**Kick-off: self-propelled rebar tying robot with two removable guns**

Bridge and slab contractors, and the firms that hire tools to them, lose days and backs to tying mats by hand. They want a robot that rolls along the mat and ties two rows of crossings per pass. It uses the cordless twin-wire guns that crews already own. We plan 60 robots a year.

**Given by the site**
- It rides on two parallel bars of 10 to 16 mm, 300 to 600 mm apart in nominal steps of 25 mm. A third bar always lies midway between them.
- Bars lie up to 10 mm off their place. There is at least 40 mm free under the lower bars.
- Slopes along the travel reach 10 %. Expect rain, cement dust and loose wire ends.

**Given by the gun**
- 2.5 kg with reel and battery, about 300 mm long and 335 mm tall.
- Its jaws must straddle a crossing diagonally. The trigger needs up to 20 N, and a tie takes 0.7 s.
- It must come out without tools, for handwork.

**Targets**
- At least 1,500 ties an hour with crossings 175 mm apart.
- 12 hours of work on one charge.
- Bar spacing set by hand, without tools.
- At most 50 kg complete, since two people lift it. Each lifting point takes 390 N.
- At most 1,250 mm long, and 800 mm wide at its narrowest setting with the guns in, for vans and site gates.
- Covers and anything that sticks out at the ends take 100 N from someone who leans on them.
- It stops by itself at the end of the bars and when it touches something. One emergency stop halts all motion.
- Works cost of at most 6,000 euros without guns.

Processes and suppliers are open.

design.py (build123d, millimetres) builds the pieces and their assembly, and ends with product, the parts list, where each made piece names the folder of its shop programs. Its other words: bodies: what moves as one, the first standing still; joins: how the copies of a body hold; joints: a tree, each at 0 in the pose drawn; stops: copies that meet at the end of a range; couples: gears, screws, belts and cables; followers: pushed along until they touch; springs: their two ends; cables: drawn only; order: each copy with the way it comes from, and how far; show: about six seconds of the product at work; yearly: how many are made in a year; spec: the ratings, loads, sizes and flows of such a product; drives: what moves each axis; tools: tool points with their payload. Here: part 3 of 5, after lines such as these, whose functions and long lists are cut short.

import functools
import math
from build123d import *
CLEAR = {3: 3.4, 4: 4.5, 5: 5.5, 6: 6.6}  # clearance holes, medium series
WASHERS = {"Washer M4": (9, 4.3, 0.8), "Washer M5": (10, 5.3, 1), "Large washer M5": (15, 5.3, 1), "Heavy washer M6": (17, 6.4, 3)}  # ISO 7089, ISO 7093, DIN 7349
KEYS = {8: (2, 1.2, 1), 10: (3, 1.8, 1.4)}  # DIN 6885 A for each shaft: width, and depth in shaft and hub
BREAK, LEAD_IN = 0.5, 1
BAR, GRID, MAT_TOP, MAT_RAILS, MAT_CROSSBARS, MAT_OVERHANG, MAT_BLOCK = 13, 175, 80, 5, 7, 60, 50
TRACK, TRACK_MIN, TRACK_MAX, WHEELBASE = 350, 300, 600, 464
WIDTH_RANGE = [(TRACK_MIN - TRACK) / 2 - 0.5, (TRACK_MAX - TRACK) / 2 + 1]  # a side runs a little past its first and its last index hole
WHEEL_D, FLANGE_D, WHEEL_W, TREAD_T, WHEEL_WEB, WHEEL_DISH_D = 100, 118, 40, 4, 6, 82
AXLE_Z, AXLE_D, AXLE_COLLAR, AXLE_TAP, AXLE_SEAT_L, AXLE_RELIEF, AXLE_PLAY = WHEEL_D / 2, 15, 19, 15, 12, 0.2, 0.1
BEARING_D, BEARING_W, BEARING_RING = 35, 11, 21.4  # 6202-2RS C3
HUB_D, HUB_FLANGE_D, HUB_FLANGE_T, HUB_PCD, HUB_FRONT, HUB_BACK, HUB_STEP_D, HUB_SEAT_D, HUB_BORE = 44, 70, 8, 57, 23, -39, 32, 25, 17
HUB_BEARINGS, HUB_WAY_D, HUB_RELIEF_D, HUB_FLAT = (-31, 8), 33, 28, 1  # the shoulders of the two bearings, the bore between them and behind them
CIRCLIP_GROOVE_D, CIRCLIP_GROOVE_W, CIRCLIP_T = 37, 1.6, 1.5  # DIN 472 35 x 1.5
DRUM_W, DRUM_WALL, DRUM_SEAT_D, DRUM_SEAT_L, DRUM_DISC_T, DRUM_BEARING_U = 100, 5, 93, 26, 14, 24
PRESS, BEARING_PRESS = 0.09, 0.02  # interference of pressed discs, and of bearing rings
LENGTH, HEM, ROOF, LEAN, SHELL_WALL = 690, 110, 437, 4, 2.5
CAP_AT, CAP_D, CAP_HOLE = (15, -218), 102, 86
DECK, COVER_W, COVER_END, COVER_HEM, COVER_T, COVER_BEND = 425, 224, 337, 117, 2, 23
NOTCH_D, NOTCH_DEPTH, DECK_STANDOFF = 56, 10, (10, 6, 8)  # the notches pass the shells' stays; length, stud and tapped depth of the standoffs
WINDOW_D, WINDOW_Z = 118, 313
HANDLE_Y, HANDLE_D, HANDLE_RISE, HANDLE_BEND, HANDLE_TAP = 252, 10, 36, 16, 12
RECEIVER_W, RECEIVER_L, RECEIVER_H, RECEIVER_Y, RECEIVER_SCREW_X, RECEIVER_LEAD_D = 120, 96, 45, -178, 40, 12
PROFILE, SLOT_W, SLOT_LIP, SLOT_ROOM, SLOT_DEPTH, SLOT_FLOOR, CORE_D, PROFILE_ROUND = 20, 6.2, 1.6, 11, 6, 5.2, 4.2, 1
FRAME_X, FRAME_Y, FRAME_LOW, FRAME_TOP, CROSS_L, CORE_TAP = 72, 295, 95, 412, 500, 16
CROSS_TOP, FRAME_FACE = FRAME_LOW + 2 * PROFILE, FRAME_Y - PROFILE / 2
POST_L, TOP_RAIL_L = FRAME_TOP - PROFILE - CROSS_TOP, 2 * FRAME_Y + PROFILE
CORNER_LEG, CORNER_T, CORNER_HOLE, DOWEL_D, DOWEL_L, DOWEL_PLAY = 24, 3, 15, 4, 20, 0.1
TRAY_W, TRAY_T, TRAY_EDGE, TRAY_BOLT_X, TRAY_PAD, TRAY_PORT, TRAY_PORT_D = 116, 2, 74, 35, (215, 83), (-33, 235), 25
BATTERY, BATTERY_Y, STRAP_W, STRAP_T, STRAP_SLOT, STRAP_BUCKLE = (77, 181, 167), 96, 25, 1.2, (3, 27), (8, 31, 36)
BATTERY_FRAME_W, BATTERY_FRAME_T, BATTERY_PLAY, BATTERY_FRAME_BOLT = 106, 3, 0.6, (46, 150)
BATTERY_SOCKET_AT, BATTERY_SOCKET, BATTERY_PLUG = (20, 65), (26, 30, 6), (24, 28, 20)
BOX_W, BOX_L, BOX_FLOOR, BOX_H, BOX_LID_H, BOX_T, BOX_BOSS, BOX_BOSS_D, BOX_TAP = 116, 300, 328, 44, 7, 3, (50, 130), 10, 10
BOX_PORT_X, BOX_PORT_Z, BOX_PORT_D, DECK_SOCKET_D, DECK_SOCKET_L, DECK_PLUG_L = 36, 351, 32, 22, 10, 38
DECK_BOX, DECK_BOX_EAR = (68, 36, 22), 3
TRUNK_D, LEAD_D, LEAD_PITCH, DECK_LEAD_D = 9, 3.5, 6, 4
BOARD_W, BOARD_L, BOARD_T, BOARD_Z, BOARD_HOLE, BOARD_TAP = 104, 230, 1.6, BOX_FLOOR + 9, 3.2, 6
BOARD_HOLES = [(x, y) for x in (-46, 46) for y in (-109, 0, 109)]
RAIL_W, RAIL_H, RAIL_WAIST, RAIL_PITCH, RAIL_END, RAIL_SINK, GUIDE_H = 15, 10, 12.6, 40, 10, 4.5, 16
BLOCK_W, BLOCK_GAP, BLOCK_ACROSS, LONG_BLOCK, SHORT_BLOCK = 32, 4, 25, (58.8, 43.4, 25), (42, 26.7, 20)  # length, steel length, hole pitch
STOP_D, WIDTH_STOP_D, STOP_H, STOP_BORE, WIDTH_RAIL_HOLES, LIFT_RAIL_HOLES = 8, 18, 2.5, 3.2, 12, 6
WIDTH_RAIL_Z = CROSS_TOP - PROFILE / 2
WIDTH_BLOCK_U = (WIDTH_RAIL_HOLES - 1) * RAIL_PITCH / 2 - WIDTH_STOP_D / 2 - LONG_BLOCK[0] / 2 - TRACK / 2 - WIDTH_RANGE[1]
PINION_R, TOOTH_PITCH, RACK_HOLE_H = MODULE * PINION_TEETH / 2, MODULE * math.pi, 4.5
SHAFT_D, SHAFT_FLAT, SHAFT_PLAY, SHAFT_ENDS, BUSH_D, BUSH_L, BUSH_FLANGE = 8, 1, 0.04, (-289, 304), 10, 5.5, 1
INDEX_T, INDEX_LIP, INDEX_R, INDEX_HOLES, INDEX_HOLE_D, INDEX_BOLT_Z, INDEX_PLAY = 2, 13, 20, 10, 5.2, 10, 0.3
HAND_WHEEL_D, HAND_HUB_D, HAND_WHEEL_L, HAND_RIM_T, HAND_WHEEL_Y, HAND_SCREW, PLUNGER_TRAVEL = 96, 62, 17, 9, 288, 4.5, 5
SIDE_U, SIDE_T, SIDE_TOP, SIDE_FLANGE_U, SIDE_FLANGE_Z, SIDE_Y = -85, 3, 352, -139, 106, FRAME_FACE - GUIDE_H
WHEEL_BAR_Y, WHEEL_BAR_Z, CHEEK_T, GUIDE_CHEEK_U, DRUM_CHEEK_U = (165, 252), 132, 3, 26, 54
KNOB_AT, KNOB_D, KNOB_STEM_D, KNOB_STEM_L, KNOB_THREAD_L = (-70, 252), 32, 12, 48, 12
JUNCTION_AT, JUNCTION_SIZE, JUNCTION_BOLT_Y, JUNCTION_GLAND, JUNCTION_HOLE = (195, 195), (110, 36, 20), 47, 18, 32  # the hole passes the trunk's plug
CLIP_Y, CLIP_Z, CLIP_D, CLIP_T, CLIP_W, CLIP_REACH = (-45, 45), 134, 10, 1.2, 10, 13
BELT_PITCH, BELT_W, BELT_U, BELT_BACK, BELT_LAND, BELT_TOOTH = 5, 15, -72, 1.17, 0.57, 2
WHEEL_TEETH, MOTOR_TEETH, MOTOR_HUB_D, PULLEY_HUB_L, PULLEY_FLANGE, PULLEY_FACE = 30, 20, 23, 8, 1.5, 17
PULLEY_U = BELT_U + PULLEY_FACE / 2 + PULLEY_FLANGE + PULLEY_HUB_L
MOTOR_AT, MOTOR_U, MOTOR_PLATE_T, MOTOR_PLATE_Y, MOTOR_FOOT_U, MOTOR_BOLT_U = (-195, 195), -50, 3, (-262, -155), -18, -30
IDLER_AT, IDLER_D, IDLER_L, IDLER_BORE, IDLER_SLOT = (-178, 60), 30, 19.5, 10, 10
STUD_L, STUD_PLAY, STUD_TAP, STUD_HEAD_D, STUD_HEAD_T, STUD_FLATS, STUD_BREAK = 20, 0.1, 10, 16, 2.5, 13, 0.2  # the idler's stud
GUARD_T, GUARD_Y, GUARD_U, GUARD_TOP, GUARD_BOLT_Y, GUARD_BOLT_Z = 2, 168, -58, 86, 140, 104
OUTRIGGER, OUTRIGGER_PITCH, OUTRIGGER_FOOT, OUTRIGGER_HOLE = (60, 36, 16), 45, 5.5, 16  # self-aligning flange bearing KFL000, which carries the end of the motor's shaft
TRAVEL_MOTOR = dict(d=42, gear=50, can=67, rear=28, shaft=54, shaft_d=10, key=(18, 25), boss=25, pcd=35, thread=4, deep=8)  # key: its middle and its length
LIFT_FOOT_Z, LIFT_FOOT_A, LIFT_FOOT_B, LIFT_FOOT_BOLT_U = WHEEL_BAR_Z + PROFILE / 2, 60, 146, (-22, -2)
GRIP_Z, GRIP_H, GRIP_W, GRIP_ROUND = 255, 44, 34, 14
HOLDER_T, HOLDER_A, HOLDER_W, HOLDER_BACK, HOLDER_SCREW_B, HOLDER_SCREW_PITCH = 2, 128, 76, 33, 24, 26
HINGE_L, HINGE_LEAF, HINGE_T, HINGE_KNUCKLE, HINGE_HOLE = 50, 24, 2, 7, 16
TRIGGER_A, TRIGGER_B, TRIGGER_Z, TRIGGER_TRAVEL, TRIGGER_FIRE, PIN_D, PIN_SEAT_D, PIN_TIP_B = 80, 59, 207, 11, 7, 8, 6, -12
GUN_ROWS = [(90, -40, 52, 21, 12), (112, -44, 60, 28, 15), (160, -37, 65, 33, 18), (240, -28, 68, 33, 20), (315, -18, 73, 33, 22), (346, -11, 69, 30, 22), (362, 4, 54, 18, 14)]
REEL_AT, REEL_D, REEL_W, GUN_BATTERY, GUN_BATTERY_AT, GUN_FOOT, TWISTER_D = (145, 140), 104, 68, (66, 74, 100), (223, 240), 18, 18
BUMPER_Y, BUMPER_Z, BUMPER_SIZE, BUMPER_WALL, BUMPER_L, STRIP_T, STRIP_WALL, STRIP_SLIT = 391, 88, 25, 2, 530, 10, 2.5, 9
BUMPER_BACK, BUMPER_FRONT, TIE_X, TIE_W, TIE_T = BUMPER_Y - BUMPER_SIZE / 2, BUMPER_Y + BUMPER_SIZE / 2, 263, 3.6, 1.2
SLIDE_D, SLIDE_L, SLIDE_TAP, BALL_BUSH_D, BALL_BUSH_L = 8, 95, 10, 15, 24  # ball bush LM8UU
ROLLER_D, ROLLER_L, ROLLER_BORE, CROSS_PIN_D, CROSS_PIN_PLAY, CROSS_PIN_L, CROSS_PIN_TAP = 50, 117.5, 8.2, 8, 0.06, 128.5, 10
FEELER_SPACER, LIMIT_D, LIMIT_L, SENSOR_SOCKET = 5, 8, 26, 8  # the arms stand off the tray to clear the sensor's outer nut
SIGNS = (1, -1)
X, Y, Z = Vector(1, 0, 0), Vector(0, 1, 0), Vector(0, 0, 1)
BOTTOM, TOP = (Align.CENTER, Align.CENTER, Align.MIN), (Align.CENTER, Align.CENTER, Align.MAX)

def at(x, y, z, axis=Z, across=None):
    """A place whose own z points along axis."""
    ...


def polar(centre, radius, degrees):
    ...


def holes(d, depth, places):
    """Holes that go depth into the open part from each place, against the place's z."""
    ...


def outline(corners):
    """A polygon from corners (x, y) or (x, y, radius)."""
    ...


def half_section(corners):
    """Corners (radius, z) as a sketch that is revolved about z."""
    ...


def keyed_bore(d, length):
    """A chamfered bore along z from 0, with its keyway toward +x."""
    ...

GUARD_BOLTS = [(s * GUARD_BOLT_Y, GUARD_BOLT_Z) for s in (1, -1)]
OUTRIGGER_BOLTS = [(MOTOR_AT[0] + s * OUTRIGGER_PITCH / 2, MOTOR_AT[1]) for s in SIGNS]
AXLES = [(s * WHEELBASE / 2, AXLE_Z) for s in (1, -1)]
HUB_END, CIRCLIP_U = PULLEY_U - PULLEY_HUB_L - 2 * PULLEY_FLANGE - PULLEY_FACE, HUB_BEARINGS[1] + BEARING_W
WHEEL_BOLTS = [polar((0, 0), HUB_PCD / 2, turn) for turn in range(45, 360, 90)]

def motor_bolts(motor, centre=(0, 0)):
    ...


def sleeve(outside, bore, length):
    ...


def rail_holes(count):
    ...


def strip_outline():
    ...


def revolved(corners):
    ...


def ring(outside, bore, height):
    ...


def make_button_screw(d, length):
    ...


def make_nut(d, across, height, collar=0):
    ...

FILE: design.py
def make_deck_standoff():
    length, stud, tapped = DECK_STANDOFF
    with BuildPart() as standoff:
        with BuildSketch():
            RegularPolygon(4, 6, major_radius=False)
        extrude(amount=length)
        Cylinder(2.5, stud, align=TOP)
        holes(5, tapped, [at(0, 0, length)])
    return standoff.part


def make_key(motor):
    """Along z, on the floor of the keyway in the motor's shaft."""
    (middle, length), (width, seat, _) = motor["key"], KEYS[motor["shaft_d"]]
    with BuildPart() as key:
        with BuildSketch(Plane.YZ.offset(motor["shaft_d"] / 2 - seat)), Locations((0, middle)):
            SlotOverall(length, width, rotation=90)
        extrude(amount=width)
    return key.part


def make_corner_bracket():
    """Die-cast, its legs along x and z."""
    with BuildPart() as bracket:
        extrude(Plane.XZ * outline([(0, 0), (CORNER_LEG, 0), (CORNER_LEG, CORNER_T), (CORNER_T, CORNER_LEG), (0, CORNER_LEG)]), 8.5, both=True)
        with Locations((CORNER_T + CORNER_LEG / 2, 0, CORNER_T)):
            Box(CORNER_LEG, 12, CORNER_LEG, align=BOTTOM, mode=Mode.SUBTRACT)
        holes(CLEAR[5], CORNER_T, [at(CORNER_HOLE, 0, CORNER_T), at(CORNER_T, 0, CORNER_HOLE, X)])
    return bracket.part


def make_plain_bush(length):
    return revolved([(SHAFT_D / 2 + 0.02, BUSH_FLANGE - length), (BUSH_D / 2, BUSH_FLANGE - length), (BUSH_D / 2, 0), (7.5, 0), (7.5, BUSH_FLANGE), (SHAFT_D / 2 + 0.02, BUSH_FLANGE)])


def make_circlip():
    with BuildPart() as clip:
        with BuildSketch():
            Circle(CIRCLIP_GROOVE_D / 2)
            with Locations((1, 0)):
                Circle(BEARING_D / 2 - 2, mode=Mode.SUBTRACT)
            with Locations((BEARING_D / 2, 0)):
                Rectangle(8, 8, mode=Mode.SUBTRACT)
        extrude(amount=CIRCLIP_T)
    return clip.part


def make_spring_pin(d, length):
    with BuildPart() as pin:
        revolve(half_section([(d * 0.3, 0), (d * 0.42, 0), (d / 2, d * 0.15), (d / 2, length - d * 0.15), (d * 0.42, length), (d * 0.3, length)]), Axis.Z)
        Box(d, d / 10, length, align=(Align.MIN, Align.CENTER, Align.MIN), mode=Mode.SUBTRACT)
    return pin.part


def make_battery_strap():
    """Drawn tight round its battery and the tray's floor; z = 0 is the battery's foot."""
    x, low, high = BATTERY[0] / 2, -TRAY_T, BATTERY[2]
    with BuildPart() as strap:
        with BuildSketch(Plane.XZ), Locations((0, (low + high) / 2)):
            RectangleRounded(2 * (x + STRAP_T), high - low + 2 * STRAP_T, STRAP_T)
            Rectangle(2 * x, high - low, mode=Mode.SUBTRACT)
        extrude(amount=STRAP_W / 2, both=True)
        with Locations((x + STRAP_BUCKLE[0] / 2, 0, high - STRAP_BUCKLE[2])):
            Box(*STRAP_BUCKLE)
    return strap.part


def make_cable_tie():
    """Drawn shut round the bumper's bar and strip, its head underneath; y = 0 is the bar's front."""
    half = BUMPER_SIZE / 2
    inside = outline([(-BUMPER_SIZE, -half), *strip_outline()[1:3], (-BUMPER_SIZE, half)])
    with BuildPart() as tie:
        with BuildSketch(Plane.YZ):
            offset(inside, TIE_T)
            with Locations((-half, -half - 2)):
                Rectangle(6, 4)
            add(inside, mode=Mode.SUBTRACT)
        extrude(amount=TIE_W / 2, both=True)
    return tie.part


def cable_entry(bore, spots):
    """A slit rubber plug: it is laid round cables that have their connectors on, and seals and grips them once it is pushed in."""
    r = BOX_PORT_D / 2
    with BuildPart() as entry:
        revolve(half_section([(0, -BOX_T - 3), (r - 1, -BOX_T - 3), (r + 1, -BOX_T - 0.5), (r + 1, -BOX_T), (r, -BOX_T), (r, 0), (r + 2.5, 0, 0.8), (r + 2.5, 2, 0.8), (0, 2)]), Axis.Z)
        holes(bore, BOX_T + 5, [at(*spot, 2) for spot in spots])
    return entry.part


def make_trunk_entry():
    return cable_entry(TRUNK_D, [(0, 0)])


def make_lead_entry():
    return cable_entry(LEAD_D, [(s * LEAD_PITCH / 2, k * LEAD_PITCH / 2) for s in SIGNS for k in SIGNS])


def make_grommet():
    r, rim, bore = TRAY_PORT_D / 2, TRAY_PORT_D / 2 + 3, TRAY_PORT_D / 2 - 3
    return revolved([(bore, -TRAY_T - 2), (rim, -TRAY_T - 2, 0.8), (rim, -TRAY_T, 0.8), (r, -TRAY_T), (r, 0), (rim, 0, 0.8), (rim, 2, 0.8), (bore, 2)])


def make_cable_clip():
    """Drawn shut; the cable runs along y, and the screw stands at +x."""
    r = CLIP_D / 2 + CLIP_T
    with BuildPart() as clip:
        with BuildSketch(Plane.XZ):
            Rectangle(CLIP_REACH + CLIP_W / 2, 2 * CLIP_T, align=Align.MIN)
            with Locations((0, r)):
                Circle(r)
                Circle(CLIP_D / 2, mode=Mode.SUBTRACT)
        extrude(amount=CLIP_W / 2, both=True)
        holes(4.4, 2 * CLIP_T, [at(CLIP_REACH, 0, 2 * CLIP_T)])
    return clip.part


def make_shell_cap():
    r, hole = CAP_D / 2, CAP_HOLE / 2
    return revolved([(0, 2), (hole - 1.5, 2), (hole - 1.5, -SHELL_WALL - 4), (hole - 0.5, -SHELL_WALL - 4), (hole + 0.5, -SHELL_WALL - 0.2), (hole - 0.1, -SHELL_WALL - 0.2), (hole - 0.1, 0),
                     (r, 0), (r, 2), (r - 5, 3), (r - 7, 6, 1), (r - 11, 6, 1), (r - 13, 3.5), (0, 3.5)])


def make_tube_plug():
    """Its ribs are drawn as one plain shank"""
    with BuildPart() as plug:
        Box(BUMPER_SIZE + 4, BUMPER_SIZE + 4, 6, align=BOTTOM)
        fillet(plug.edges().filter_by(Axis.Z), 5)
        fillet(plug.edges().group_by(Axis.Z)[-1], 2)
        Box(*2 * [BUMPER_SIZE - 2 * BUMPER_WALL + PRESS], 12, align=TOP)
        Box(BUMPER_SIZE - 4 * BUMPER_WALL, BUMPER_SIZE - 4 * BUMPER_WALL, 12, align=TOP, mode=Mode.SUBTRACT)
        with Locations((0, -BUMPER_SIZE / 2 - 1, 0)):
            Box(2 * BUMPER_SIZE, 2, 6, align=BOTTOM, mode=Mode.SUBTRACT)
    return plug.part


# ---------------------------------------------------------------- bought units

def rail_section(play):
    w, n, h = RAIL_W / 2 + play, RAIL_WAIST / 2 + play, RAIL_H
    half = [(w, 0), (w, h * 0.45), (n, h * 0.58), (n, h * 0.68), (w, h * 0.8), (w, h + play)]
    return Plane.YZ * outline(half + [(-y, z) for y, z in half[::-1]])

def make_profile_rail(count):
    with BuildPart() as rail:
        extrude(rail_section(0), (count - 1) * RAIL_PITCH / 2 + RAIL_END, both=True)
        with Locations(*((x, 0, RAIL_H) for x in rail_holes(count))):
            CounterBoreHole(1.75, 3, RAIL_SINK)
    return rail.part


def block_holes(block):
    return [(s * block[2] / 2, k * BLOCK_ACROSS / 2, GUIDE_H) for s in (1, -1) for k in (1, -1)]


def make_rail_carriage(block):
    with BuildPart() as carriage:
        with Locations((0, 0, BLOCK_GAP)):
            Box(block[1], BLOCK_W, GUIDE_H - BLOCK_GAP, align=BOTTOM)
            Box(block[0], BLOCK_W - 1, GUIDE_H - BLOCK_GAP - 0.6, align=BOTTOM)  # end caps and wipers
        extrude(rail_section(0.05), block[0], both=True, mode=Mode.SUBTRACT)
        holes(3, 4, [at(*spot) for spot in block_holes(block)])
    return carriage.part


def motor_length(motor):
    return motor["gear"] + motor["can"] + motor["rear"]


def make_gearmotor(motor):
    """Planetary gearbox, motor, brake and encoder; its face lies on z = 0."""
    r, bore, gear, can, end = motor["d"] / 2, motor["shaft_d"] / 2 + 0.03, -motor["gear"], -motor["gear"] - motor["can"], -motor_length(motor)
    with BuildPart() as unit:
        revolve(half_section([(0, -8), (bore, -8), (bore, 2.5), (motor["boss"] / 2, 2.5), (motor["boss"] / 2, 0), (r, 0), (r, gear), (r - 1, gear), (r - 1, gear - 2),
                              (r, gear - 2), (r, can), (r - 1.5, can), (r - 1.5, end, 2), (0, end)]), Axis.Z)
        holes(motor["thread"], motor["deep"], [at(*spot, 0) for spot in motor_bolts(motor)])
        with Locations((r + 1, 0, end + 8)):
            Box(8, 16, 10)  # keyed socket for supply and encoder
    return unit.part


def make_motor_shaft(motor):
    r, tip = motor["shaft_d"] / 2 - 0.01, motor["shaft"]
    with BuildPart() as shaft:
        revolve(half_section([(0, -8), (r, -8), (r, tip - BREAK), (r - BREAK, tip), (0, tip)]), Axis.Z)
        add(make_key(motor), mode=Mode.SUBTRACT)
    return shaft.part


def make_outrigger_housing():
    length, width, height = OUTRIGGER
    with BuildPart() as housing:
        with BuildSketch():
            Circle(width / 2)
            with GridLocations(OUTRIGGER_PITCH, 0, 2, 1):
                Circle((length - OUTRIGGER_PITCH) / 2)
            make_hull()
        extrude(amount=OUTRIGGER_FOOT)
        Cylinder(width / 2 - 1, height - 4, align=BOTTOM)
        holes(OUTRIGGER_HOLE, height, [at(0, 0, height)])
        holes(CLEAR[6], OUTRIGGER_FOOT, [at(s * OUTRIGGER_PITCH / 2, 0, OUTRIGGER_FOOT) for s in SIGNS])
    return housing.part


def make_outrigger_ring():
    """The inner ring, which two grub screws of its own lock on the shaft."""
    with BuildPart() as inner:
        with Locations((0, 0, 1)):
            add(ring(OUTRIGGER_HOLE - 0.1, TRAVEL_MOTOR["shaft_d"], OUTRIGGER[2] - 1))
    return inner.part


def make_ball_bush():
    """Its cage, balls and wipers are not drawn"""
    return sleeve(BALL_BUSH_D - 0.02, SLIDE_D + 0.04, BALL_BUSH_L)


def make_slide_shaft():
    """Hangs from its tapped end at z = 0."""
    r = SLIDE_D / 2
    return revolved([(0, -SLIDE_TAP), (2, -SLIDE_TAP), (2, 0), (r - BREAK, 0), (r, -BREAK), (r, LEAD_IN - SLIDE_L), (r - LEAD_IN, -SLIDE_L), (0, -SLIDE_L)])


def pitch_radius(teeth):
    return teeth * BELT_PITCH / (2 * math.pi)


def make_timing_pulley(teeth, bore, hub, screw, keyed=False, flanges=2):
    """The hub's end lies on z = 0; the first flange is on the hub's side."""
    r, low, high = pitch_radius(teeth) - BELT_LAND, PULLEY_HUB_L + PULLEY_FLANGE, PULLEY_HUB_L + PULLEY_FLANGE + PULLEY_FACE
    end = [(r, high), (r + 2.5, high), (r + 2.5, high + PULLEY_FLANGE)] if flanges == 2 else [(r, high - LEAD_IN), (r - LEAD_IN, high)]
    length = end[-1][1]
    with BuildPart() as pulley:
        revolve(half_section([(bore / 2, 0), (hub / 2, 0), (hub / 2, PULLEY_HUB_L), (r + 2.5, PULLEY_HUB_L), (r + 2.5, low), (r, low), *end, (bore / 2, length)]), Axis.Z)
        with BuildSketch(Plane.XY.offset(low)):
            with PolarLocations(r - 0.6, teeth):
                Circle(1.55)
        extrude(amount=PULLEY_FACE, mode=Mode.SUBTRACT)
        holes(screw, hub / 2, [at(hub / 2, 0, PULLEY_HUB_L / 2, X)])
        if keyed:
            add(keyed_bore(bore, length), rotation=(0, 0, 180), mode=Mode.SUBTRACT)
    return pulley.part


BELT_WHEELS = [(AXLES[1], pitch_radius(WHEEL_TEETH)), (AXLES[0], pitch_radius(WHEEL_TEETH)), (IDLER_AT, -IDLER_D / 2 - BELT_BACK), (MOTOR_AT, pitch_radius(MOTOR_TEETH))]
BELT_RUNS = [math.degrees(math.atan2(b[1] - a[1], b[0] - a[0]) - math.asin((rb - ra) / math.dist(a, b))) for (a, ra), (b, rb) in zip(BELT_WHEELS, BELT_WHEELS[1:] + BELT_WHEELS[:1])]


def belt_side(out, toothed):
    """The area inside the line that lies out from the belt's pitch line."""
    with BuildSketch() as side:
        with BuildLine():
            for k, (centre, r) in enumerate(BELT_WHEELS):
                before, after, (ahead, next_r) = BELT_RUNS[k - 1], BELT_RUNS[k], BELT_WHEELS[(k + 1) % len(BELT_WHEELS)]
                wrap = (after - before) % 360 - 360 * (r < 0)
                ThreePointArc(*(polar(centre, r + out, before - 90 + wrap * part) for part in (0, 0.5, 1)))
                start, end = polar(centre, r + out, after - 90), polar(ahead, next_r + out, after - 90)
                teeth = range(3, int(math.dist(start, end) / BELT_PITCH) - 2) if toothed else []
                Polyline(start, *(polar(polar(start, n * BELT_PITCH + s, after), h, after + 90) for n in teeth for s, h in ((-1.7, 0), (-0.8, BELT_TOOTH), (0.8, BELT_TOOTH), (1.7, 0))), end)
        make_face()
    return side.sketch


def make_timing_belt():
    """The teeth that lie in the pulleys are left out"""
    with BuildPart() as belt:
        extrude(belt_side(BELT_BACK, False) - belt_side(-BELT_LAND, True), BELT_W / 2, both=True)
    return belt.part


def hinge_leaf(spans, pin):
    """The knuckle lies along x; the leaf runs toward +y, under it."""
    r = HINGE_KNUCKLE / 2
    with BuildPart() as leaf:
        with Locations((0, (r + BREAK + HINGE_LEAF) / 2, -r)):
            Box(HINGE_L, HINGE_LEAF - r - BREAK, HINGE_T, align=BOTTOM)
        for start, end in spans:
            with BuildSketch(Plane.YZ.offset(start)):
                Circle(r)
                with Locations((r, HINGE_T / 2 - r)):
                    Rectangle(2 * r, HINGE_T)
            extrude(amount=end - start)
        Cylinder(1.5 if pin else 1.53, HINGE_L, rotation=(0, 90, 0), mode=Mode.ADD if pin else Mode.SUBTRACT)
        holes(CLEAR[4], HINGE_T, [at(s * HOLDER_SCREW_PITCH / 2, HINGE_HOLE, HINGE_T - r) for s in (1, -1)])
    return leaf.part


def make_hinge_fixed_leaf():
    return hinge_leaf([(-HINGE_L / 2, -10), (10, HINGE_L / 2)], True)


def make_hinge_moving_leaf():
    return hinge_leaf([(-9.9, 9.9)], False)


KNOB_STUD = 10


def make_holder_knob():
    with BuildPart() as knob:
        revolve(half_section([(0, -KNOB_STUD), (2.5, -KNOB_STUD), (2.5, 0), (10, 0), (10, 2.5), (6, 3.5), (6, 8), (12.5, 8), (12.5, 13, 1), (6, 16), (0, 16)]), Axis.Z)
        with Locations((0, 0, 8)), PolarLocations(14, 7):
            Cylinder(3.75, 8, align=BOTTOM, mode=Mode.SUBTRACT)
    return knob.part


def make_ball_knob():
    with BuildPart() as ball:
        with Locations((0, 0, KNOB_D * 0.4)):
            Sphere(KNOB_D / 2)
        split(bisect_by=Plane.XY)
        Cylinder(4, 15, align=BOTTOM, mode=Mode.SUBTRACT)
    return ball.part


def make_plunger_body():
    with BuildPart() as body:
        add(make_nut(5.04, 13, 6))
        with Locations((0, 0, -HAND_WHEEL_L)):
            add(ring(10, 5.04, HAND_WHEEL_L))
    return body.part


def make_plunger_pin():
    tip = -HAND_WHEEL_L - PLUNGER_TRAVEL
    return revolved([(0, tip), (2, tip), (2.5, tip + BREAK), (2.5, 6), (6, 6), (6, 17), (10.5, 20), (10.5, 26, 2), (0, 26)])


def make_barrel_sensor(d, length):
    """It senses toward -z from z = 0; a threaded barrel with a socket at its rear."""
    return revolved([(0, 0), (d / 2 - BREAK, 0), (d / 2, BREAK), (d / 2, length), (d * 0.38, length), (d * 0.38, length + SENSOR_SOCKET), (0, length + SENSOR_SOCKET)])


BOX_BOSSES = [(s * BOX_BOSS[0], k * BOX_BOSS[1]) for s in SIGNS for k in SIGNS]
BOX_PORTS = [at(s * BOX_PORT_X, k * BOX_L / 2, BOX_PORT_Z, Y * k) for s in SIGNS for k in SIGNS]
DECK_SOCKET = at(0, -BOX_L / 2, BOX_PORT_Z, -Y)


def make_control_box():
    """A sealed case, drilled by its supplier; the threads for board, lid and hangers are brass inserts in blind bosses."""
    top = BOX_FLOOR + BOX_H
    with BuildPart() as box:
        with BuildSketch(Plane.XY.offset(BOX_FLOOR)):
            RectangleRounded(BOX_W, BOX_L, BOX_T)
        extrude(amount=BOX_H)
        with BuildSketch(Plane.XY.offset(top)):
            Rectangle(BOX_W - 2 * BOX_T, BOX_L - 2 * BOX_T)
            with Locations(*BOX_BOSSES):
                RectangleRounded(BOX_BOSS_D + 2, BOX_BOSS_D, 3, mode=Mode.SUBTRACT)
        extrude(amount=BOX_T - BOX_H, mode=Mode.SUBTRACT)
        with Locations(*((*hole, BOARD_Z) for hole in BOARD_HOLES)):
            Cylinder(3.5, BOARD_Z - BOX_FLOOR, align=TOP)
        holes(3, BOARD_TAP, [at(*hole, BOARD_Z) for hole in BOARD_HOLES])
        holes(4, BOX_TAP, [place for spot in BOX_BOSSES for place in (at(*spot, top), at(*spot, BOX_FLOOR, -Z))])
        holes(BOX_PORT_D, BOX_T, BOX_PORTS)
        holes(DECK_SOCKET_D, BOX_T, [DECK_SOCKET])
    return box.part


def make_control_box_lid():
    """Its foamed-in gasket is not drawn"""
    with BuildPart() as lid:
        with BuildSketch():
            RectangleRounded(BOX_W, BOX_L, BOX_T)
        extrude(amount=BOX_LID_H)
        with BuildSketch():
            Rectangle(BOX_W - 2 * BOX_T, BOX_L - 2 * BOX_T)
            with Locations(*BOX_BOSSES):
                RectangleRounded(BOX_BOSS_D + 2, BOX_BOSS_D, 3, mode=Mode.SUBTRACT)
        extrude(amount=BOX_LID_H - BOX_T, mode=Mode.SUBTRACT)
        holes(CLEAR[4], BOX_LID_H, [at(*spot, BOX_LID_H) for spot in BOX_BOSSES])
    return lid.part


def make_deck_socket():
    r = DECK_SOCKET_D / 2
    return revolved([(0, -BOX_T - 8), (r, -BOX_T - 8), (r, 0), (r + 4, 0), (r + 4, 3), (r, 3), (r, DECK_SOCKET_L), (0, DECK_SOCKET_L)])


def make_deck_plug():
    r, end = DECK_SOCKET_D / 2, DECK_SOCKET_L + DECK_PLUG_L
    return revolved([(0, DECK_SOCKET_L), (r, DECK_SOCKET_L), (r, 4), (r + 3, 4), (r + 3, 20), (r, 20), (r, end - 8), (7, end), (0, end)])


def make_deck_box():
    """Hangs from z = 0 under the receiver; the leads of all controls and the receiver's join one loom in it."""
    wide, deep, high = DECK_BOX
    with BuildPart() as box:
        Box(wide, deep, high, align=TOP)
        Box(2 * RECEIVER_SCREW_X + 12, deep / 2, DECK_BOX_EAR, align=TOP)
        holes(RECEIVER_LEAD_D - 2, 8 - COVER_T, [at(0, 0, 0)])
        holes(CLEAR[4], DECK_BOX_EAR, [at(s * RECEIVER_SCREW_X, 0, 0) for s in SIGNS])
    return box.part


def make_battery():
    with BuildPart() as battery:
        Box(*BATTERY, align=BOTTOM)
        fillet(battery.edges().filter_by(Axis.Z), 4)
        with Locations((*BATTERY_SOCKET_AT, BATTERY[2])):
            Box(*BATTERY_SOCKET, align=BOTTOM)
    return battery.part


def make_battery_plug():
    """Stands on its socket; the fuse lies in it, at the plus pole, under a cap."""
    with BuildPart() as plug:
        Box(*BATTERY_PLUG, align=BOTTOM)
        fillet(plug.edges().group_by(Axis.Z)[-1], 2)
        with Locations((0, 0, BATTERY_PLUG[2])):
            Box(8, 22, 3, align=BOTTOM)
    return plug.part


JUNCTION_PORTS = [-32, -16, 0, 16, 32]


def make_junction_box():
    """Five keyed sockets in front, the trunk cable's gland behind."""
    with BuildPart() as box:
        Box(*JUNCTION_SIZE, align=BOTTOM)
        fillet(box.edges().filter_by(Axis.Z), 5)
        with Locations(*((s * JUNCTION_SIZE[0] / 2, 0, 4) for s in (1, -1))):
            Box(30, JUNCTION_SIZE[1], JUNCTION_SIZE[2], align=BOTTOM, mode=Mode.SUBTRACT)
        with Locations(*((x, 0, JUNCTION_SIZE[2]) for x in JUNCTION_PORTS)):
            Cylinder(6, 8, align=BOTTOM)
        Cylinder(JUNCTION_GLAND / 2, 8, align=TOP)
        holes(CLEAR[4], 4, [at(s * JUNCTION_BOLT_Y, 0, 4) for s in (1, -1)])
    return box.part


def make_receiver():
    with BuildPart() as box:
        with BuildSketch():
            Rectangle(RECEIVER_W, RECEIVER_L)
        extrude(amount=RECEIVER_H, taper=12)
        fillet([e for e in box.edges() if e.center().Z > 1], 5)
        with Locations((0, 0, RECEIVER_H / 3)):  # the lid's seam
            Box(2 * RECEIVER_W, 2 * RECEIVER_L, 1, mode=Mode.SUBTRACT)
            Box(RECEIVER_W - 12, RECEIVER_L - 12, 1)
        Cylinder(RECEIVER_LEAD_D / 2 - 1, 8, align=TOP)
        holes(4, 8, [at(s * RECEIVER_SCREW_X, 0, 0, -Z) for s in (1, -1)])
    return box.part


CONTROL_DEPTH, CONTROL_THREAD = 30, 14


def panel_control(barrel, head, grip=None):
    """A threaded barrel that goes down through the panel, and its head; grip: the size of a handle on top."""
    with BuildPart() as control:
        revolve(half_section([(0, -CONTROL_DEPTH), (barrel / 2 - 1, -CONTROL_DEPTH), (barrel / 2 - 1, -CONTROL_THREAD), (barrel / 2, -CONTROL_THREAD), (barrel / 2, 0), *head, (0, head[-1][1])]), Axis.Z)
        if grip:
            with Locations((0, 0, head[-1][1])):
                Box(*grip, align=BOTTOM)
    return control.part


def make_stop_button():
    return panel_control(16, [(10, 0), (10, 9), (15, 9), (15, 22, 6), (4, 23)])


def make_start_button():
    return panel_control(16, [(10, 0), (10, 2), (7.5, 2.5), (7.5, 4, 1)])


def make_main_switch():
    return panel_control(16, [(11, 0), (11, 2, 1)], (16, 10, 4))


def make_charge_socket():
    return panel_control(16, [(13, 0), (13, 3), (8, 4), (8, 10), (13, 11), (13, 16, 2)])


def make_fuse_holder():
    return panel_control(16, [(10, 0), (10, 3), (8, 4), (8, 10), (13, 11), (13, 16, 2)])


def make_pattern_switch():
    return panel_control(12, [(9, 0), (9, 2), (7.5, 2), (7.5, 12, 1)], (3, 13, 4))


def make_direction_switch():
    return panel_control(12, [(11, 0), (11, 3), (5, 7), (2, 8), (3, 21, 2)])


def make_lamp():
    return panel_control(12, [(9, 0), (9, 2), (7.5, 2), (7.5, 5, 2.5)])


# The tying gun, bought complete; its nose points down, its grip along x.

@functools.cache
def gun_housing(inset=0):
    with BuildPart() as housing:
        for z, first, last, half, corner in GUN_ROWS:
            with BuildSketch(Plane.XY.offset(z)):
                with Locations(((first + last) / 2, 0)):
                    RectangleRounded(last - first - 2 * inset, 2 * (half - inset), corner - inset)
        loft(ruled=True)
    return housing.part


def gun_case_zone():
    """Where the motor case comes out between the black covers."""
    with BuildPart() as zone:
        extrude(Plane.XZ * outline([(44, 243), (80, 243), (80, 324), (48, 324)]), GUN_BATTERY[1], both=True)
        extrude(Plane.XZ * outline([(-40, 255), (-21, 262), (-5, 322), (10, 352), (10, 370), (-40, 370)]), GUN_BATTERY[1], both=True)
    return zone.part


GUN_NOSE, GUN_TOP, GRIP_A, TRIGGER_SIZE, TRIGGER_PULL = GUN_ROWS[0][0], GUN_ROWS[-1][0], (60, 178), (20, 14, 24), TRIGGER_TRAVEL - 1
GUN_SCREWS, GUN_CAP_SCREWS, NOSE_SCREWS = [(-6, 180), (14, 290), (34, 190), (36, 330)], [(-3, 338), (58, 335)], [(-10, 97), (16, 97)]  # a and z: wells of the housing's screws, and heads on its nose plate
RELEASE_A, RELEASE_Z, RELEASE_FRAME, REEL_SEAM, PACK_SEAM = 50, (138, 154), (22, 40, 37), -24, 2  # the rib round the release buttons: width, height and b of its edge
TRIGGER_LOW = TRIGGER_Z + PIN_D / 2 + 1


GUN_SEATS = {"jaws": ((2, 0, GUN_NOSE + 10), (70, 30, 6)), "case": ((30, 0, 290), (50, 30, 40)), "battery": ((GUN_BATTERY_AT[0] - GUN_BATTERY[0] / 2 - 9, 0, GUN_BATTERY_AT[1]), (6, 44, 60))}


def gun_seat(name):
    """The root by which a part of the gun is held between the housing's halves"""
    centre, size = GUN_SEATS[name]
    with BuildPart() as seat:
        with Locations(centre):
            Box(*size)
            if name == "battery":
                Box(9, size[1] - 12, size[2], align=(Align.MIN, Align.CENTER, Align.CENTER))
            if name == "jaws":
                with Locations((-28, 0, 0), (28, 0, 0)):
                    Box(10, 10, 10, align=TOP)
                with Locations((-centre[0], 0, 0)):
                    Cylinder(TWISTER_D / 2 + 1, size[2], mode=Mode.SUBTRACT)
    return seat.part


def make_gun_body():
    with BuildPart() as gun:
        add(gun_housing())
        with BuildPart(mode=Mode.SUBTRACT):  # the seam between the housing's halves, down its front
            with Locations((0, 0, GUN_NOSE)):
                Box(2 * GUN_ROWS[1][2], LEAD_IN, GRIP_Z - GUN_NOSE, align=(Align.MAX, Align.CENTER, Align.MIN))
            add(gun_housing(LEAD_IN), mode=Mode.SUBTRACT)
        add(gun_case_zone(), mode=Mode.SUBTRACT)
        with BuildSketch(Plane.YZ.offset(GRIP_A[0] + 10)):
            with Locations((0, GRIP_Z)):
                RectangleRounded(GRIP_W, GRIP_H, GRIP_ROUND)
        extrude(amount=GRIP_A[1] - GRIP_A[0] - 10)
        with Locations((GRIP_A[0] + 5, 0, GRIP_Z - GRIP_H / 2 + 5)):
            Box(20, GRIP_W - 8, 9)
        foot = GUN_BATTERY_AT[0] - GUN_BATTERY[0] / 2
        with BuildSketch(Plane.YZ.offset(foot)):  # battery foot
            with Locations((0, GUN_BATTERY_AT[1] + 2)):
                RectangleRounded(GUN_BATTERY[1] - 8, GUN_BATTERY[2] - 10, 12)
        extrude(amount=-GUN_FOOT)
        extrude(Plane.XZ * outline([(40, 94, 4), (REEL_AT[0], 100), (foot - 4, 150), (foot - 4, 205), (foot - GUN_FOOT, 205), (REEL_AT[0], 182), (40, 176)]), 22, both=True)  # wire way
        with Locations(at(REEL_AT[0], 0, REEL_AT[1], Y)):  # reel magazine with its dished lid
            half = [(REEL_D / 2, REEL_W / 2 - 4, 5), (REEL_D / 2 - 12, REEL_W / 2 - 4), (REEL_D / 2 - 16, REEL_W / 2), (14, REEL_W / 2), (12, REEL_W / 2 - 2), (0, REEL_W / 2 - 2)]
            add(revolved(half + [(c[0], -c[1], *c[2:]) for c in half[::-1]]))
        extrude(Plane.XZ * outline([(-16, 170, 6), (22, 160, 6), (24, 300, 6), (4, 312, 6)]), 35, both=True)  # raised side covers
        holes(6, 6, [at(a, -35, z, -Y) for a, z in GUN_SCREWS])
        holes(6, 14, [at(a, -35, z, -Y) for a, z in GUN_CAP_SCREWS])
        with BuildSketch(Plane.XZ.offset(RELEASE_FRAME[2])), Locations((RELEASE_A, sum(RELEASE_Z) / 2)):
            RectangleRounded(*RELEASE_FRAME[:2], 5)
            RectangleRounded(RELEASE_FRAME[0] - 4, RELEASE_FRAME[1] - 4, 3, mode=Mode.SUBTRACT)
        extrude(amount=-PROFILE)
        extrude(Plane.XZ * outline([(-17, GUN_NOSE + 1), (23, GUN_NOSE + 1), (21, 104, 4), (-15, 104, 4)]), 27, both=True)  # nose plates
        with Locations(*(at(a, s * 27, z, Y * s) for a, z in NOSE_SCREWS for s in SIGNS)):
            add(make_button_screw(3, 6))
        with Locations(at(REEL_AT[0], REEL_SEAM, REEL_AT[1], Y)):  # the seam of the magazine's lid
            add(ring(REEL_D + 2 * LEAD_IN, REEL_D - 2 * LEAD_IN, LEAD_IN), mode=Mode.SUBTRACT)
        holes(TWISTER_D + 0.1, 70, [at(0, 0, GUN_NOSE, -Z)])
        with Locations((TRIGGER_A + 1, 0, TRIGGER_LOW)):
            Box(TRIGGER_SIZE[0] + 0.2, TRIGGER_SIZE[1] + 0.2, TRIGGER_SIZE[2] + TRIGGER_PULL, align=BOTTOM, mode=Mode.SUBTRACT)
        with Locations((33, 0, GUN_TOP)):  # well for the dial and the switch
            Box(38, 22, 5, align=TOP, mode=Mode.SUBTRACT)
        with Locations((37, 0, GUN_TOP)):  # the rib between them
            Box(2, 22, 5, align=TOP)
        add([gun_seat(name) for name in GUN_SEATS], mode=Mode.SUBTRACT)
    return gun.part


def make_gun_case():
    """Motor case, torque dial, switch, release buttons and reel latch."""
    with BuildPart() as case:
        add(gun_housing())
        add(gun_case_zone(), mode=Mode.INTERSECT)
        with Locations((GRIP_A[0] + 10, 0, GRIP_Z)):
            Box(PROFILE, GRIP_W, GRIP_H, align=(Align.MIN, Align.CENTER, Align.CENTER), mode=Mode.SUBTRACT)
        with Locations((25, 0, GUN_TOP - 5)):
            Cylinder(10, 6, align=BOTTOM)
            with PolarLocations(10, 12):  # the dial's ribs
                Cylinder(1.2, 6, align=BOTTOM, mode=Mode.SUBTRACT)
        with Locations((44, 0, GUN_TOP - 5)):
            Box(10, 14, 4, align=BOTTOM)
        with Locations(*(at(RELEASE_A, -22, z, -Y) for z in RELEASE_Z)):
            Cylinder(7, 18, align=BOTTOM)
        extrude(Plane.XZ.offset(REEL_W / 2) * outline([(166, 124, 2), (198, 126, 7), (200, 146, 7), (186, 146, 5), (182, 134, 4), (166, 130, 2)]), 8)
        add(make_gun_body(), mode=Mode.SUBTRACT)
        holes(6, 18, [at(a, -35, z, -Y) for a, z in GUN_CAP_SCREWS])
        add(gun_seat("case"))
    return case.part


def make_gun_jaws():
    """The curl arm and the wire guide, which straddle a crossing; their tapered ends lead them over a bar."""
    with BuildPart() as jaws:
        extrude(Plane.XZ * outline([(27, GUN_NOSE), (50, GUN_NOSE), (54, 70, 10), (44, 27, 2), (38, 27, 2), (27, 68, 10)]), 10, both=True)
        extrude(Plane.YZ * outline([(10, GUN_NOSE), (10, 68), (3, 27), (-3, 27), (-10, 68), (-10, GUN_NOSE)]), REEL_AT[0], both=True, mode=Mode.INTERSECT)
        extrude(Plane.XZ * outline([(-20, GUN_NOSE), (-44, GUN_NOSE), (-57, 62, 20), (-55, 28, 8), (-36, 28, 8), (-31, 66, 15)]), 5, both=True)
        holes(5, 20, [at(-44, 10, 44, Y), at(-45, 10, 54, Y), at(41, 10, 62, Y)])
        add(gun_seat("jaws"))
    return jaws.part


def make_gun_twister():
    with BuildPart() as twister:
        with Locations((0, 0, GUN_NOSE + 6)):
            Cylinder(TWISTER_D / 2, 64, align=BOTTOM)
            with Locations((5, 0, 0), (-5, 0, 0)):  # hooks
                Box(4, 8, 12, align=TOP)
    return twister.part


def make_gun_trigger():
    with BuildPart() as trigger:
        with Locations((TRIGGER_A + 1, 0, TRIGGER_LOW)):
            Box(*TRIGGER_SIZE, align=BOTTOM)
        fillet(trigger.edges().group_by(Axis.Z)[0], 3)
    return trigger.part


def make_gun_battery():
    with BuildPart() as pack:
        Box(*GUN_BATTERY)
        fillet(pack.edges().filter_by(Axis.X), 14)
        fillet(pack.faces().sort_by(Axis.X)[-1].edges(), 8)
        with BuildSketch(Plane.YZ.offset(PACK_SEAM)):  # the seam between the case's halves
            Rectangle(2 * GUN_BATTERY[1], 2 * GUN_BATTERY[2])
            RectangleRounded(GUN_BATTERY[1] - 2 * LEAD_IN, GUN_BATTERY[2] - 2 * LEAD_IN, 14 - LEAD_IN, mode=Mode.SUBTRACT)
        extrude(amount=LEAD_IN, mode=Mode.SUBTRACT)
        with Locations((GUN_BATTERY[0] / 2, 0, 0)):  # label recess
            Box(2, 42, 62, mode=Mode.SUBTRACT)
        with Locations((4, 0, GUN_BATTERY[2] / 2)), GridLocations(0, 14, 1, 3):  # grooves between the ribs of its top
            Box(36, 7, 3, mode=Mode.SUBTRACT)
        with Locations(*((-16, s * GUN_BATTERY[1] / 2, 18) for s in (1, -1))):  # release catches
            Box(20, 4, 28)
            with Locations((0, 0, -6), (0, 0, 0), (0, 0, 6)):  # their ribs
                Box(14, 5.6, 2)
        with Locations((-GUN_BATTERY_AT[0], 0, -GUN_BATTERY_AT[1])):
            add(gun_seat("battery"))
    return pack.part


# The work: a piece of mat, not part of the robot

MAT_L, MAT_W, MAT_SEAT = (MAT_CROSSBARS - 1) * GRID + 2 * MAT_OVERHANG, (MAT_RAILS - 1) * GRID + MAT_OVERHANG, 2 * BAR - 1


def make_rebar_mat():
    """The bars are tied at their crossings; they are drawn sunk 1 into each other as one piece, without ribs"""
    with BuildPart() as mat:
        with Locations((0, 0, -BAR / 2)), GridLocations(GRID, 0, MAT_RAILS, 1):
            Cylinder(BAR / 2, MAT_L, rotation=(90, 0, 0))
        with Locations((0, 0, BAR / 2 - MAT_SEAT)), GridLocations(0, GRID, 1, MAT_CROSSBARS):
            Cylinder(BAR / 2, MAT_W, rotation=(0, 90, 0))
    return mat.part


def make_mat_spacer():
    with BuildPart() as block:
        Box(MAT_BLOCK, MAT_BLOCK, MAT_TOP - MAT_SEAT + BAR / 2, align=BOTTOM)
        holes(BAR, MAT_BLOCK, [at(MAT_BLOCK / 2, 0, MAT_TOP - MAT_SEAT + BAR / 2, X)])
    return block.part


# ---------------------------------------------------------------- where the copies go, and in what order

PLACES, BODIES, JOINS = {}, {"mat": []}, []
JOINTS, STOPS, COUPLES, FOLLOWERS, SPRINGS, DRIVES, TOOLS, CABLES = ([] for _ in range(8))


class Bench:
    """Copies that are put together in one frame: the body that they belong to, and their steps."""

    def __init__(self, frame, body, steps=None):
        self.frame, self.body, self.steps = frame, body, [] if steps is None else steps

    def on(self, body=None, frame=Location()):
        return Bench(self.frame * frame, body or self.body, self.steps)

    def aside(self, body=None, frame=Location()):
        return Bench(self.frame * frame, body or self.body)

    def point(self, *spot):
        return [round(v, 4) for v in (self.frame * Pos(*spot)).position]

    def way(self, vector):
        return [round(v, 6) for v in (self.frame * Pos(vector)).position - self.frame.position]

    def copy(self, piece, place=Location()):
        PLACES.setdefault(piece, []).append(self.frame * place)
        BODIES.setdefault(self.body, []).append(name := f"{piece}-{len(PLACES[piece])}")
        return name

    def step(self, names, way=Z, travel=40, **words):
        self.steps.append({"put": names, **(words or {"from": self.way(way), "travel": travel})})

    def put(self, piece, *places, way=None, travel=40, **words):
        """Copies of one piece in one step; they come along the first one's own z, unless a way is given."""
        names = [self.copy(piece, place) for place in places]
        self.step(names, way or (places[0] * Pos(Z)).position - places[0].position, travel, **words)
        return names

    def fit(self, name, group, way=Z, travel=40, **words):
        self.steps.append({"group": name, "steps": group.steps})
        self.step(["@" + name], way, travel, **words)

    def bolt(self, screw, nut, grip, *places):
        """Screws at the places, and nuts grip below them."""
        self.put(screw, *places)
        self.put(nut, *(place * at(0, 0, -grip, -Z) for place in places), travel=15)

    def screws(self, screw, washer, *seats, **words):
        """A washer on each seat, and a screw on each washer."""
        self.put(washer, *seats, **words)
        self.put(screw, *(seat * Pos(0, 0, WASHERS[washer][2]) for seat in seats), **words)

    def slot_nuts(self, d, way, travel, *faces):
        """Nuts that slide into grooves; each face is a place on the profile with x along its groove."""
        self.put(f"Slot nut M{d}", *(face * Pos(0, 0, -SLOT_LIP) for face in faces), way=way, travel=travel)

    def joint(self, name, kind, moves, spot, axis, **words):
        JOINTS.append({"name": name, "type": kind, "on": self.body, "moves": moves, "at": self.point(*spot), "axis": self.way(axis), **words})


def join(first, others, how):
    JOINS.extend([first, other, how] for other in others)


def stop(joint, value, first, second):
    STOPS.append({"joint": joint, "at": value, "between": [first, second]})


def couple(follows, drive, first, second, **words):
    COUPLES.append({"follows": follows, "drive": drive, "between": [first, second], **words})


def bearing(rest, turning, place, way=Z, kind="Bearing"):
    """Both rings go in together, pressed by the outer one, which is returned; the inner one slides on its axle."""
    rings = rest.copy(f"{kind} inner ring", place), turning.copy(f"{kind} outer ring", place)
    rest.step(list(rings), way, 70)
    return rings[1]


ENDS = {"rear": 0, "front": 180}
MAT_END = 1.75 * GRID  # travel that takes the leading roller off the end of its bar
RACK_RATIO, WHEEL_RATIO, ROLLER_RATIO = PINION_R * math.pi / 180, WHEEL_D * math.pi / 360, ROLLER_D * math.pi / 360  # mm a degree
site = Bench(Location(), "mat")
robot = site.aside("frame", Pos(0, 0, MAT_TOP))


def build_frame():
    """Cross members, tray, posts and top rails; the width rails with their carriages; the index plates."""
    for turn in ENDS.values():
        end = robot.on(frame=Rot(0, 0, turn))
        end.put("Cross member", at(0, FRAME_Y, FRAME_LOW + PROFILE, X), way=Z)
        end.slot_nuts(3, X, CROSS_L, *(at(x, FRAME_FACE, WIDTH_RAIL_Z, -Y) for x in WIDTH_RAIL_SCREWS + WIDTH_RAIL_STOPS))
        end.slot_nuts(5, X, CROSS_L, *(at(s * x, FRAME_Y, z, Z * k) for s in SIGNS for x, z, k in ((TRAY_BOLT_X, FRAME_LOW, -1), (TRAY_BOLT_X, CROSS_TOP, 1), (FRAME_X + PROFILE / 2 + CORNER_HOLE, CROSS_TOP, 1))))
    tray, = robot.put("Battery tray", Location(), way=-Z, travel=80)
    robot.screws("Button screw M5x8", "Washer M5", *(at(s * TRAY_BOLT_X, k * FRAME_Y, FRAME_LOW - TRAY_T, -Z) for s in SIGNS for k in SIGNS))
    join(tray, robot.put("Grommet", *(Pos(s * TRAY_PORT[0], s * TRAY_PORT[1], FRAME_LOW) for s in SIGNS)), "snap")
    for s in SIGNS:
        join(tray, robot.put("Side buffer", *(at(s * TRAY_W / 2, k * TRAY_PAD[0], TRAY_PAD[1], X * -s) for k in SIGNS), way=X * s), "glue")
    corners = [(s, k) for s in SIGNS for k in SIGNS]
    robot.put("Battery frame", Pos(0, 0, FRAME_LOW))
    robot.bolt("Button screw M4x12", "Lock nut M4", BATTERY_FRAME_T + TRAY_T, *(Pos(s * BATTERY_FRAME_BOLT[0], k * BATTERY_FRAME_BOLT[1], FRAME_LOW + BATTERY_FRAME_T) for s, k in corners))
    posts = robot.put("Post", *(Pos(s * FRAME_X, k * FRAME_Y, CROSS_TOP) for s, k in corners))
    robot.screws("Cap screw M5x50", "Large washer M5", *(at(s * FRAME_X, k * FRAME_Y, FRAME_LOW, -Z) for s, k in corners), travel=70)
    under = FRAME_TOP - PROFILE
    robot.slot_nuts(5, Z, POST_L + PROFILE, *(at(s * (FRAME_X + PROFILE / 2), k * FRAME_Y, CROSS_TOP + CORNER_HOLE, X * s, Z) for s, k in corners),
                    *(at(s * FRAME_X, k * FRAME_FACE, z, Y * -k, Z) for s, k in corners for z in (WINDOW_Z - INDEX_BOLT_Z, WINDOW_Z + INDEX_BOLT_Z, under - CORNER_HOLE)))
    for post, (s, k) in zip(posts, corners):
        join(post, robot.put("Dowel", at(s * FRAME_X, k * (FRAME_FACE - INDEX_T + DOWEL_L), WINDOW_Z, Y * -k)), "press")
    robot.put("Top rail", *(at(s * FRAME_X, 0, under + PROFILE / 2, -Y) for s in SIGNS), way=Z)
    robot.slot_nuts(5, Y, TOP_RAIL_L + PROFILE, *(at(s * FRAME_X, k * y, z, Z * up, Y) for s, k in corners for y, z, up in ((FRAME_FACE - CORNER_HOLE, under, -1), (BOX_BOSS[1], FRAME_TOP, 1))),
                    *(at(s * FRAME_X, 0, FRAME_TOP, Z, Y) for s in SIGNS), *(at(s * (FRAME_X + PROFILE / 2), k * HANDLE_Y, under + PROFILE / 2, X * s) for s, k in corners))
    robot.screws("Cap screw M5x30", "Large washer M5", *(at(s * FRAME_X, k * FRAME_Y, FRAME_TOP) for s, k in corners), travel=50)
    for s, k in corners:
        for place in (at(s * (FRAME_X + PROFILE / 2), k * FRAME_Y, CROSS_TOP, Z, X * s), at(s * FRAME_X, k * FRAME_FACE, under, -Z, Y * -k)):
            corner = robot.on(frame=place)
            corner.put("Corner bracket", Location(), way=X + Z, travel=20)
            corner.put("Button screw M5x8", at(CORNER_HOLE, 0, CORNER_T), travel=20)
            corner.put("Button screw M5x8", at(CORNER_T, 0, CORNER_HOLE, X), travel=20)
    for (name, turn), near, far in zip(ENDS.items(), SIDES, reversed(SIDES)):
        end = robot.on(frame=Rot(0, 0, turn))
        rail = end.on(frame=at(0, FRAME_FACE, WIDTH_RAIL_Z, -Y))
        rail.put("Width rail", Location())
        rail.put("Cap screw M3x10", *(Pos(x, 0, RAIL_H - RAIL_SINK) for x in WIDTH_RAIL_SCREWS))
        for s, side in ((1, near), (-1, far)):
            carriage, = rail.on(side).put("Width carriage", Pos(s * (TRACK / 2 + WIDTH_BLOCK_U), 0, 0), way=X * s, travel=CROSS_L / 2)
            buffer, = rail.put("Width stop", Pos(s * WIDTH_RAIL_STOPS[1], 0, RAIL_H))
            rail.put("Cap screw M3x16", Pos(s * WIDTH_RAIL_STOPS[1], 0, RAIL_H + STOP_H))
            if name == "rear":
                stop(f"{SIDES[side][1]} width", WIDTH_RANGE[1], carriage, buffer)
        index = end.on(frame=at(0, FRAME_FACE, WINDOW_Z, -Y))
        plate, = index.put("Index plate", Location())
        index.screws("Button screw M5x8", "Washer M5", *(Pos(s * FRAME_X, k * INDEX_BOLT_Z, INDEX_T) for s, k in corners))
        join(plate, index.put("Plain bush", Pos(0, 0, INDEX_T)), "press")

def build_guide_wheel(side, name, y):
    rest = side.aside(frame=at(0, y, AXLE_Z, X))
    wheel = rest.on(name)
    hub, = wheel.put("Wheel hub", Location())
    first = bearing(rest, wheel, Pos(0, 0, HUB_BEARINGS[0]), kind="Small bearing")
    rest.put("Guide axle", Location(), travel=120)
    join(hub, [first, bearing(rest, wheel, Pos(0, 0, HUB_BEARINGS[1]))], "press")
    join(hub, wheel.put("Circlip", Pos(0, 0, CIRCLIP_U)), "snap")
    rim, = wheel.put("Guide wheel", Location(), travel=60)
    tread, = wheel.put("Wheel tread", Location(), in_place="poured")  # the wheel comes with its tread injection-moulded in
    join(tread, [rim], "overmould")
    wheel.put("Button screw M5x12", *(Pos(*spot, WHEEL_WEB / 2) for spot in WHEEL_BOLTS))
    pulley, = wheel.put("Wheel pulley", at(0, 0, PULLEY_U, -Z))
    wheel.put("Set screw M5x6", at(HUB_SEAT_D / 2 - HUB_FLAT + 6, 0, PULLEY_U - PULLEY_HUB_L / 2, X))
    side.fit(name, rest, X, 140)
    side.joint(name, "hinge", name, (0, y, AXLE_Z), -X)
    return pulley


def build_drum(side, name, y):
    rest = side.aside(frame=at(0, y, AXLE_Z, X))
    drum, = rest.on(name).put("Drum", Location())
    for s, which in zip(SIGNS, ("outer", "inner")):
        end = rest.aside(frame=at(0, 0, s * DRUM_BEARING_U, Z * s))
        disc, = end.on(name).put("Drum disc", Location())
        join(disc, [bearing(end, end.on(name), Location(), -Z), drum], "press")
        rest.fit(f"{name} {which} disc", end, Z * s, 70)
        if which == "outer":
            rest.put("Drum axle", Location(), way=-Z, travel=150)
    side.fit(name, rest, X, 160)
    side.joint(name, "hinge", name, (0, y, AXLE_Z), X)


def build_belt_idler(side):
    """The stud is clamped in the side plate's slot between two thick washers, which bridge the slot."""
    idler, seat = side.on(frame=at(SIDE_U, *IDLER_AT, X)), WASHERS["Heavy washer M6"][2]
    idler.put("Heavy washer M6", Location())
    idler.on("belt idler").put("Belt idler", Pos(0, 0, seat + (STUD_L - IDLER_L) / 2))
    idler.put("Idler stud", Pos(0, 0, seat))
    idler.screws("Button screw M6x16", "Heavy washer M6", at(0, 0, -SIDE_T, -Z))
    side.joint("belt idler", "hinge", "belt idler", (BELT_U, *IDLER_AT), X)


def build_travel_drive(side, wheels):
    """The motor's pulley is keyed, and runs between the gearbox's bearing and a flange bearing on the side plate. The endless belt goes on first, over the wheels and with the idler slack;
    the pulley, which has no flange at its leading end, slides into it, and the idler then tightens it. The wheels' pulleys guide the belt."""
    outrigger = side.on(frame=at(SIDE_U - SIDE_T, *MOTOR_AT, -X))
    outrigger.step([outrigger.copy("Outrigger housing"), outrigger.on("travel motor").copy("Outrigger ring")])
    side.put("Button screw M5x20", *(at(SIDE_U, *spot, X) for spot in OUTRIGGER_BOLTS))
    feet = [Pos(s * OUTRIGGER_PITCH / 2, 0, OUTRIGGER_FOOT) for s in SIGNS]
    outrigger.put("Washer M5", *feet)
    outrigger.put("Lock nut M5", *(foot * Pos(0, 0, WASHERS["Washer M5"][2]) for foot in feet))
    belt, = side.put("Timing belt", at(BELT_U, 0, 0, X), in_place="threaded")
    drive = side.aside()
    drive.put("Motor bracket", Location())
    axis = drive.on(frame=at(MOTOR_U, *MOTOR_AT, -X, Z))
    motor, shaft = axis.copy("Travel motor"), axis.on("travel motor").copy("Travel motor shaft")
    axis.step([motor, shaft], -Z)
    axis.put("Button screw M4x10", *(Pos(*spot, MOTOR_PLATE_T) for spot in motor_bolts(TRAVEL_MOTOR)))
    turning, seat = axis.on("travel motor"), at(0, 0, MOTOR_U - PULLEY_U, Z, -X)
    turning.put("Travel key", Location(), way=X, travel=15)
    pulley, = turning.put("Motor pulley", seat, travel=60)
    turning.put("Set screw M4x6", seat * at(TRAVEL_MOTOR["shaft_d"] / 2 + 6, 0, PULLEY_HUB_L / 2, X))
    side.fit("travel drive", drive, X, 140)
    side.put("Button screw M5x8", *(at(MOTOR_BOLT_U, -y, LIFT_FOOT_Z + MOTOR_PLATE_T) for y in WHEEL_BAR_Y))
    side.put("Belt guard", Location(), path=[side.way(X * 28), side.way(Z * -120)])
    side.bolt("Button screw M4x12", "Lock nut M4", GUARD_T + SIDE_T, *(at(SIDE_U + GUARD_T, *spot, X) for spot in GUARD_BOLTS))
    side.joint("travel motor", "hinge", "travel motor", (BELT_U, *MOTOR_AT), -X)
    couple("travel motor", "front guide wheel", pulley, wheels["front"], belt=belt)
    couple("rear guide wheel", "front guide wheel", wheels["rear"], wheels["front"], belt=belt)
    DRIVES.append({"joint": "front guide wheel", "by": [motor, shaft], "rated": 7, "peak": 9, "speed": 240, "brake": True})
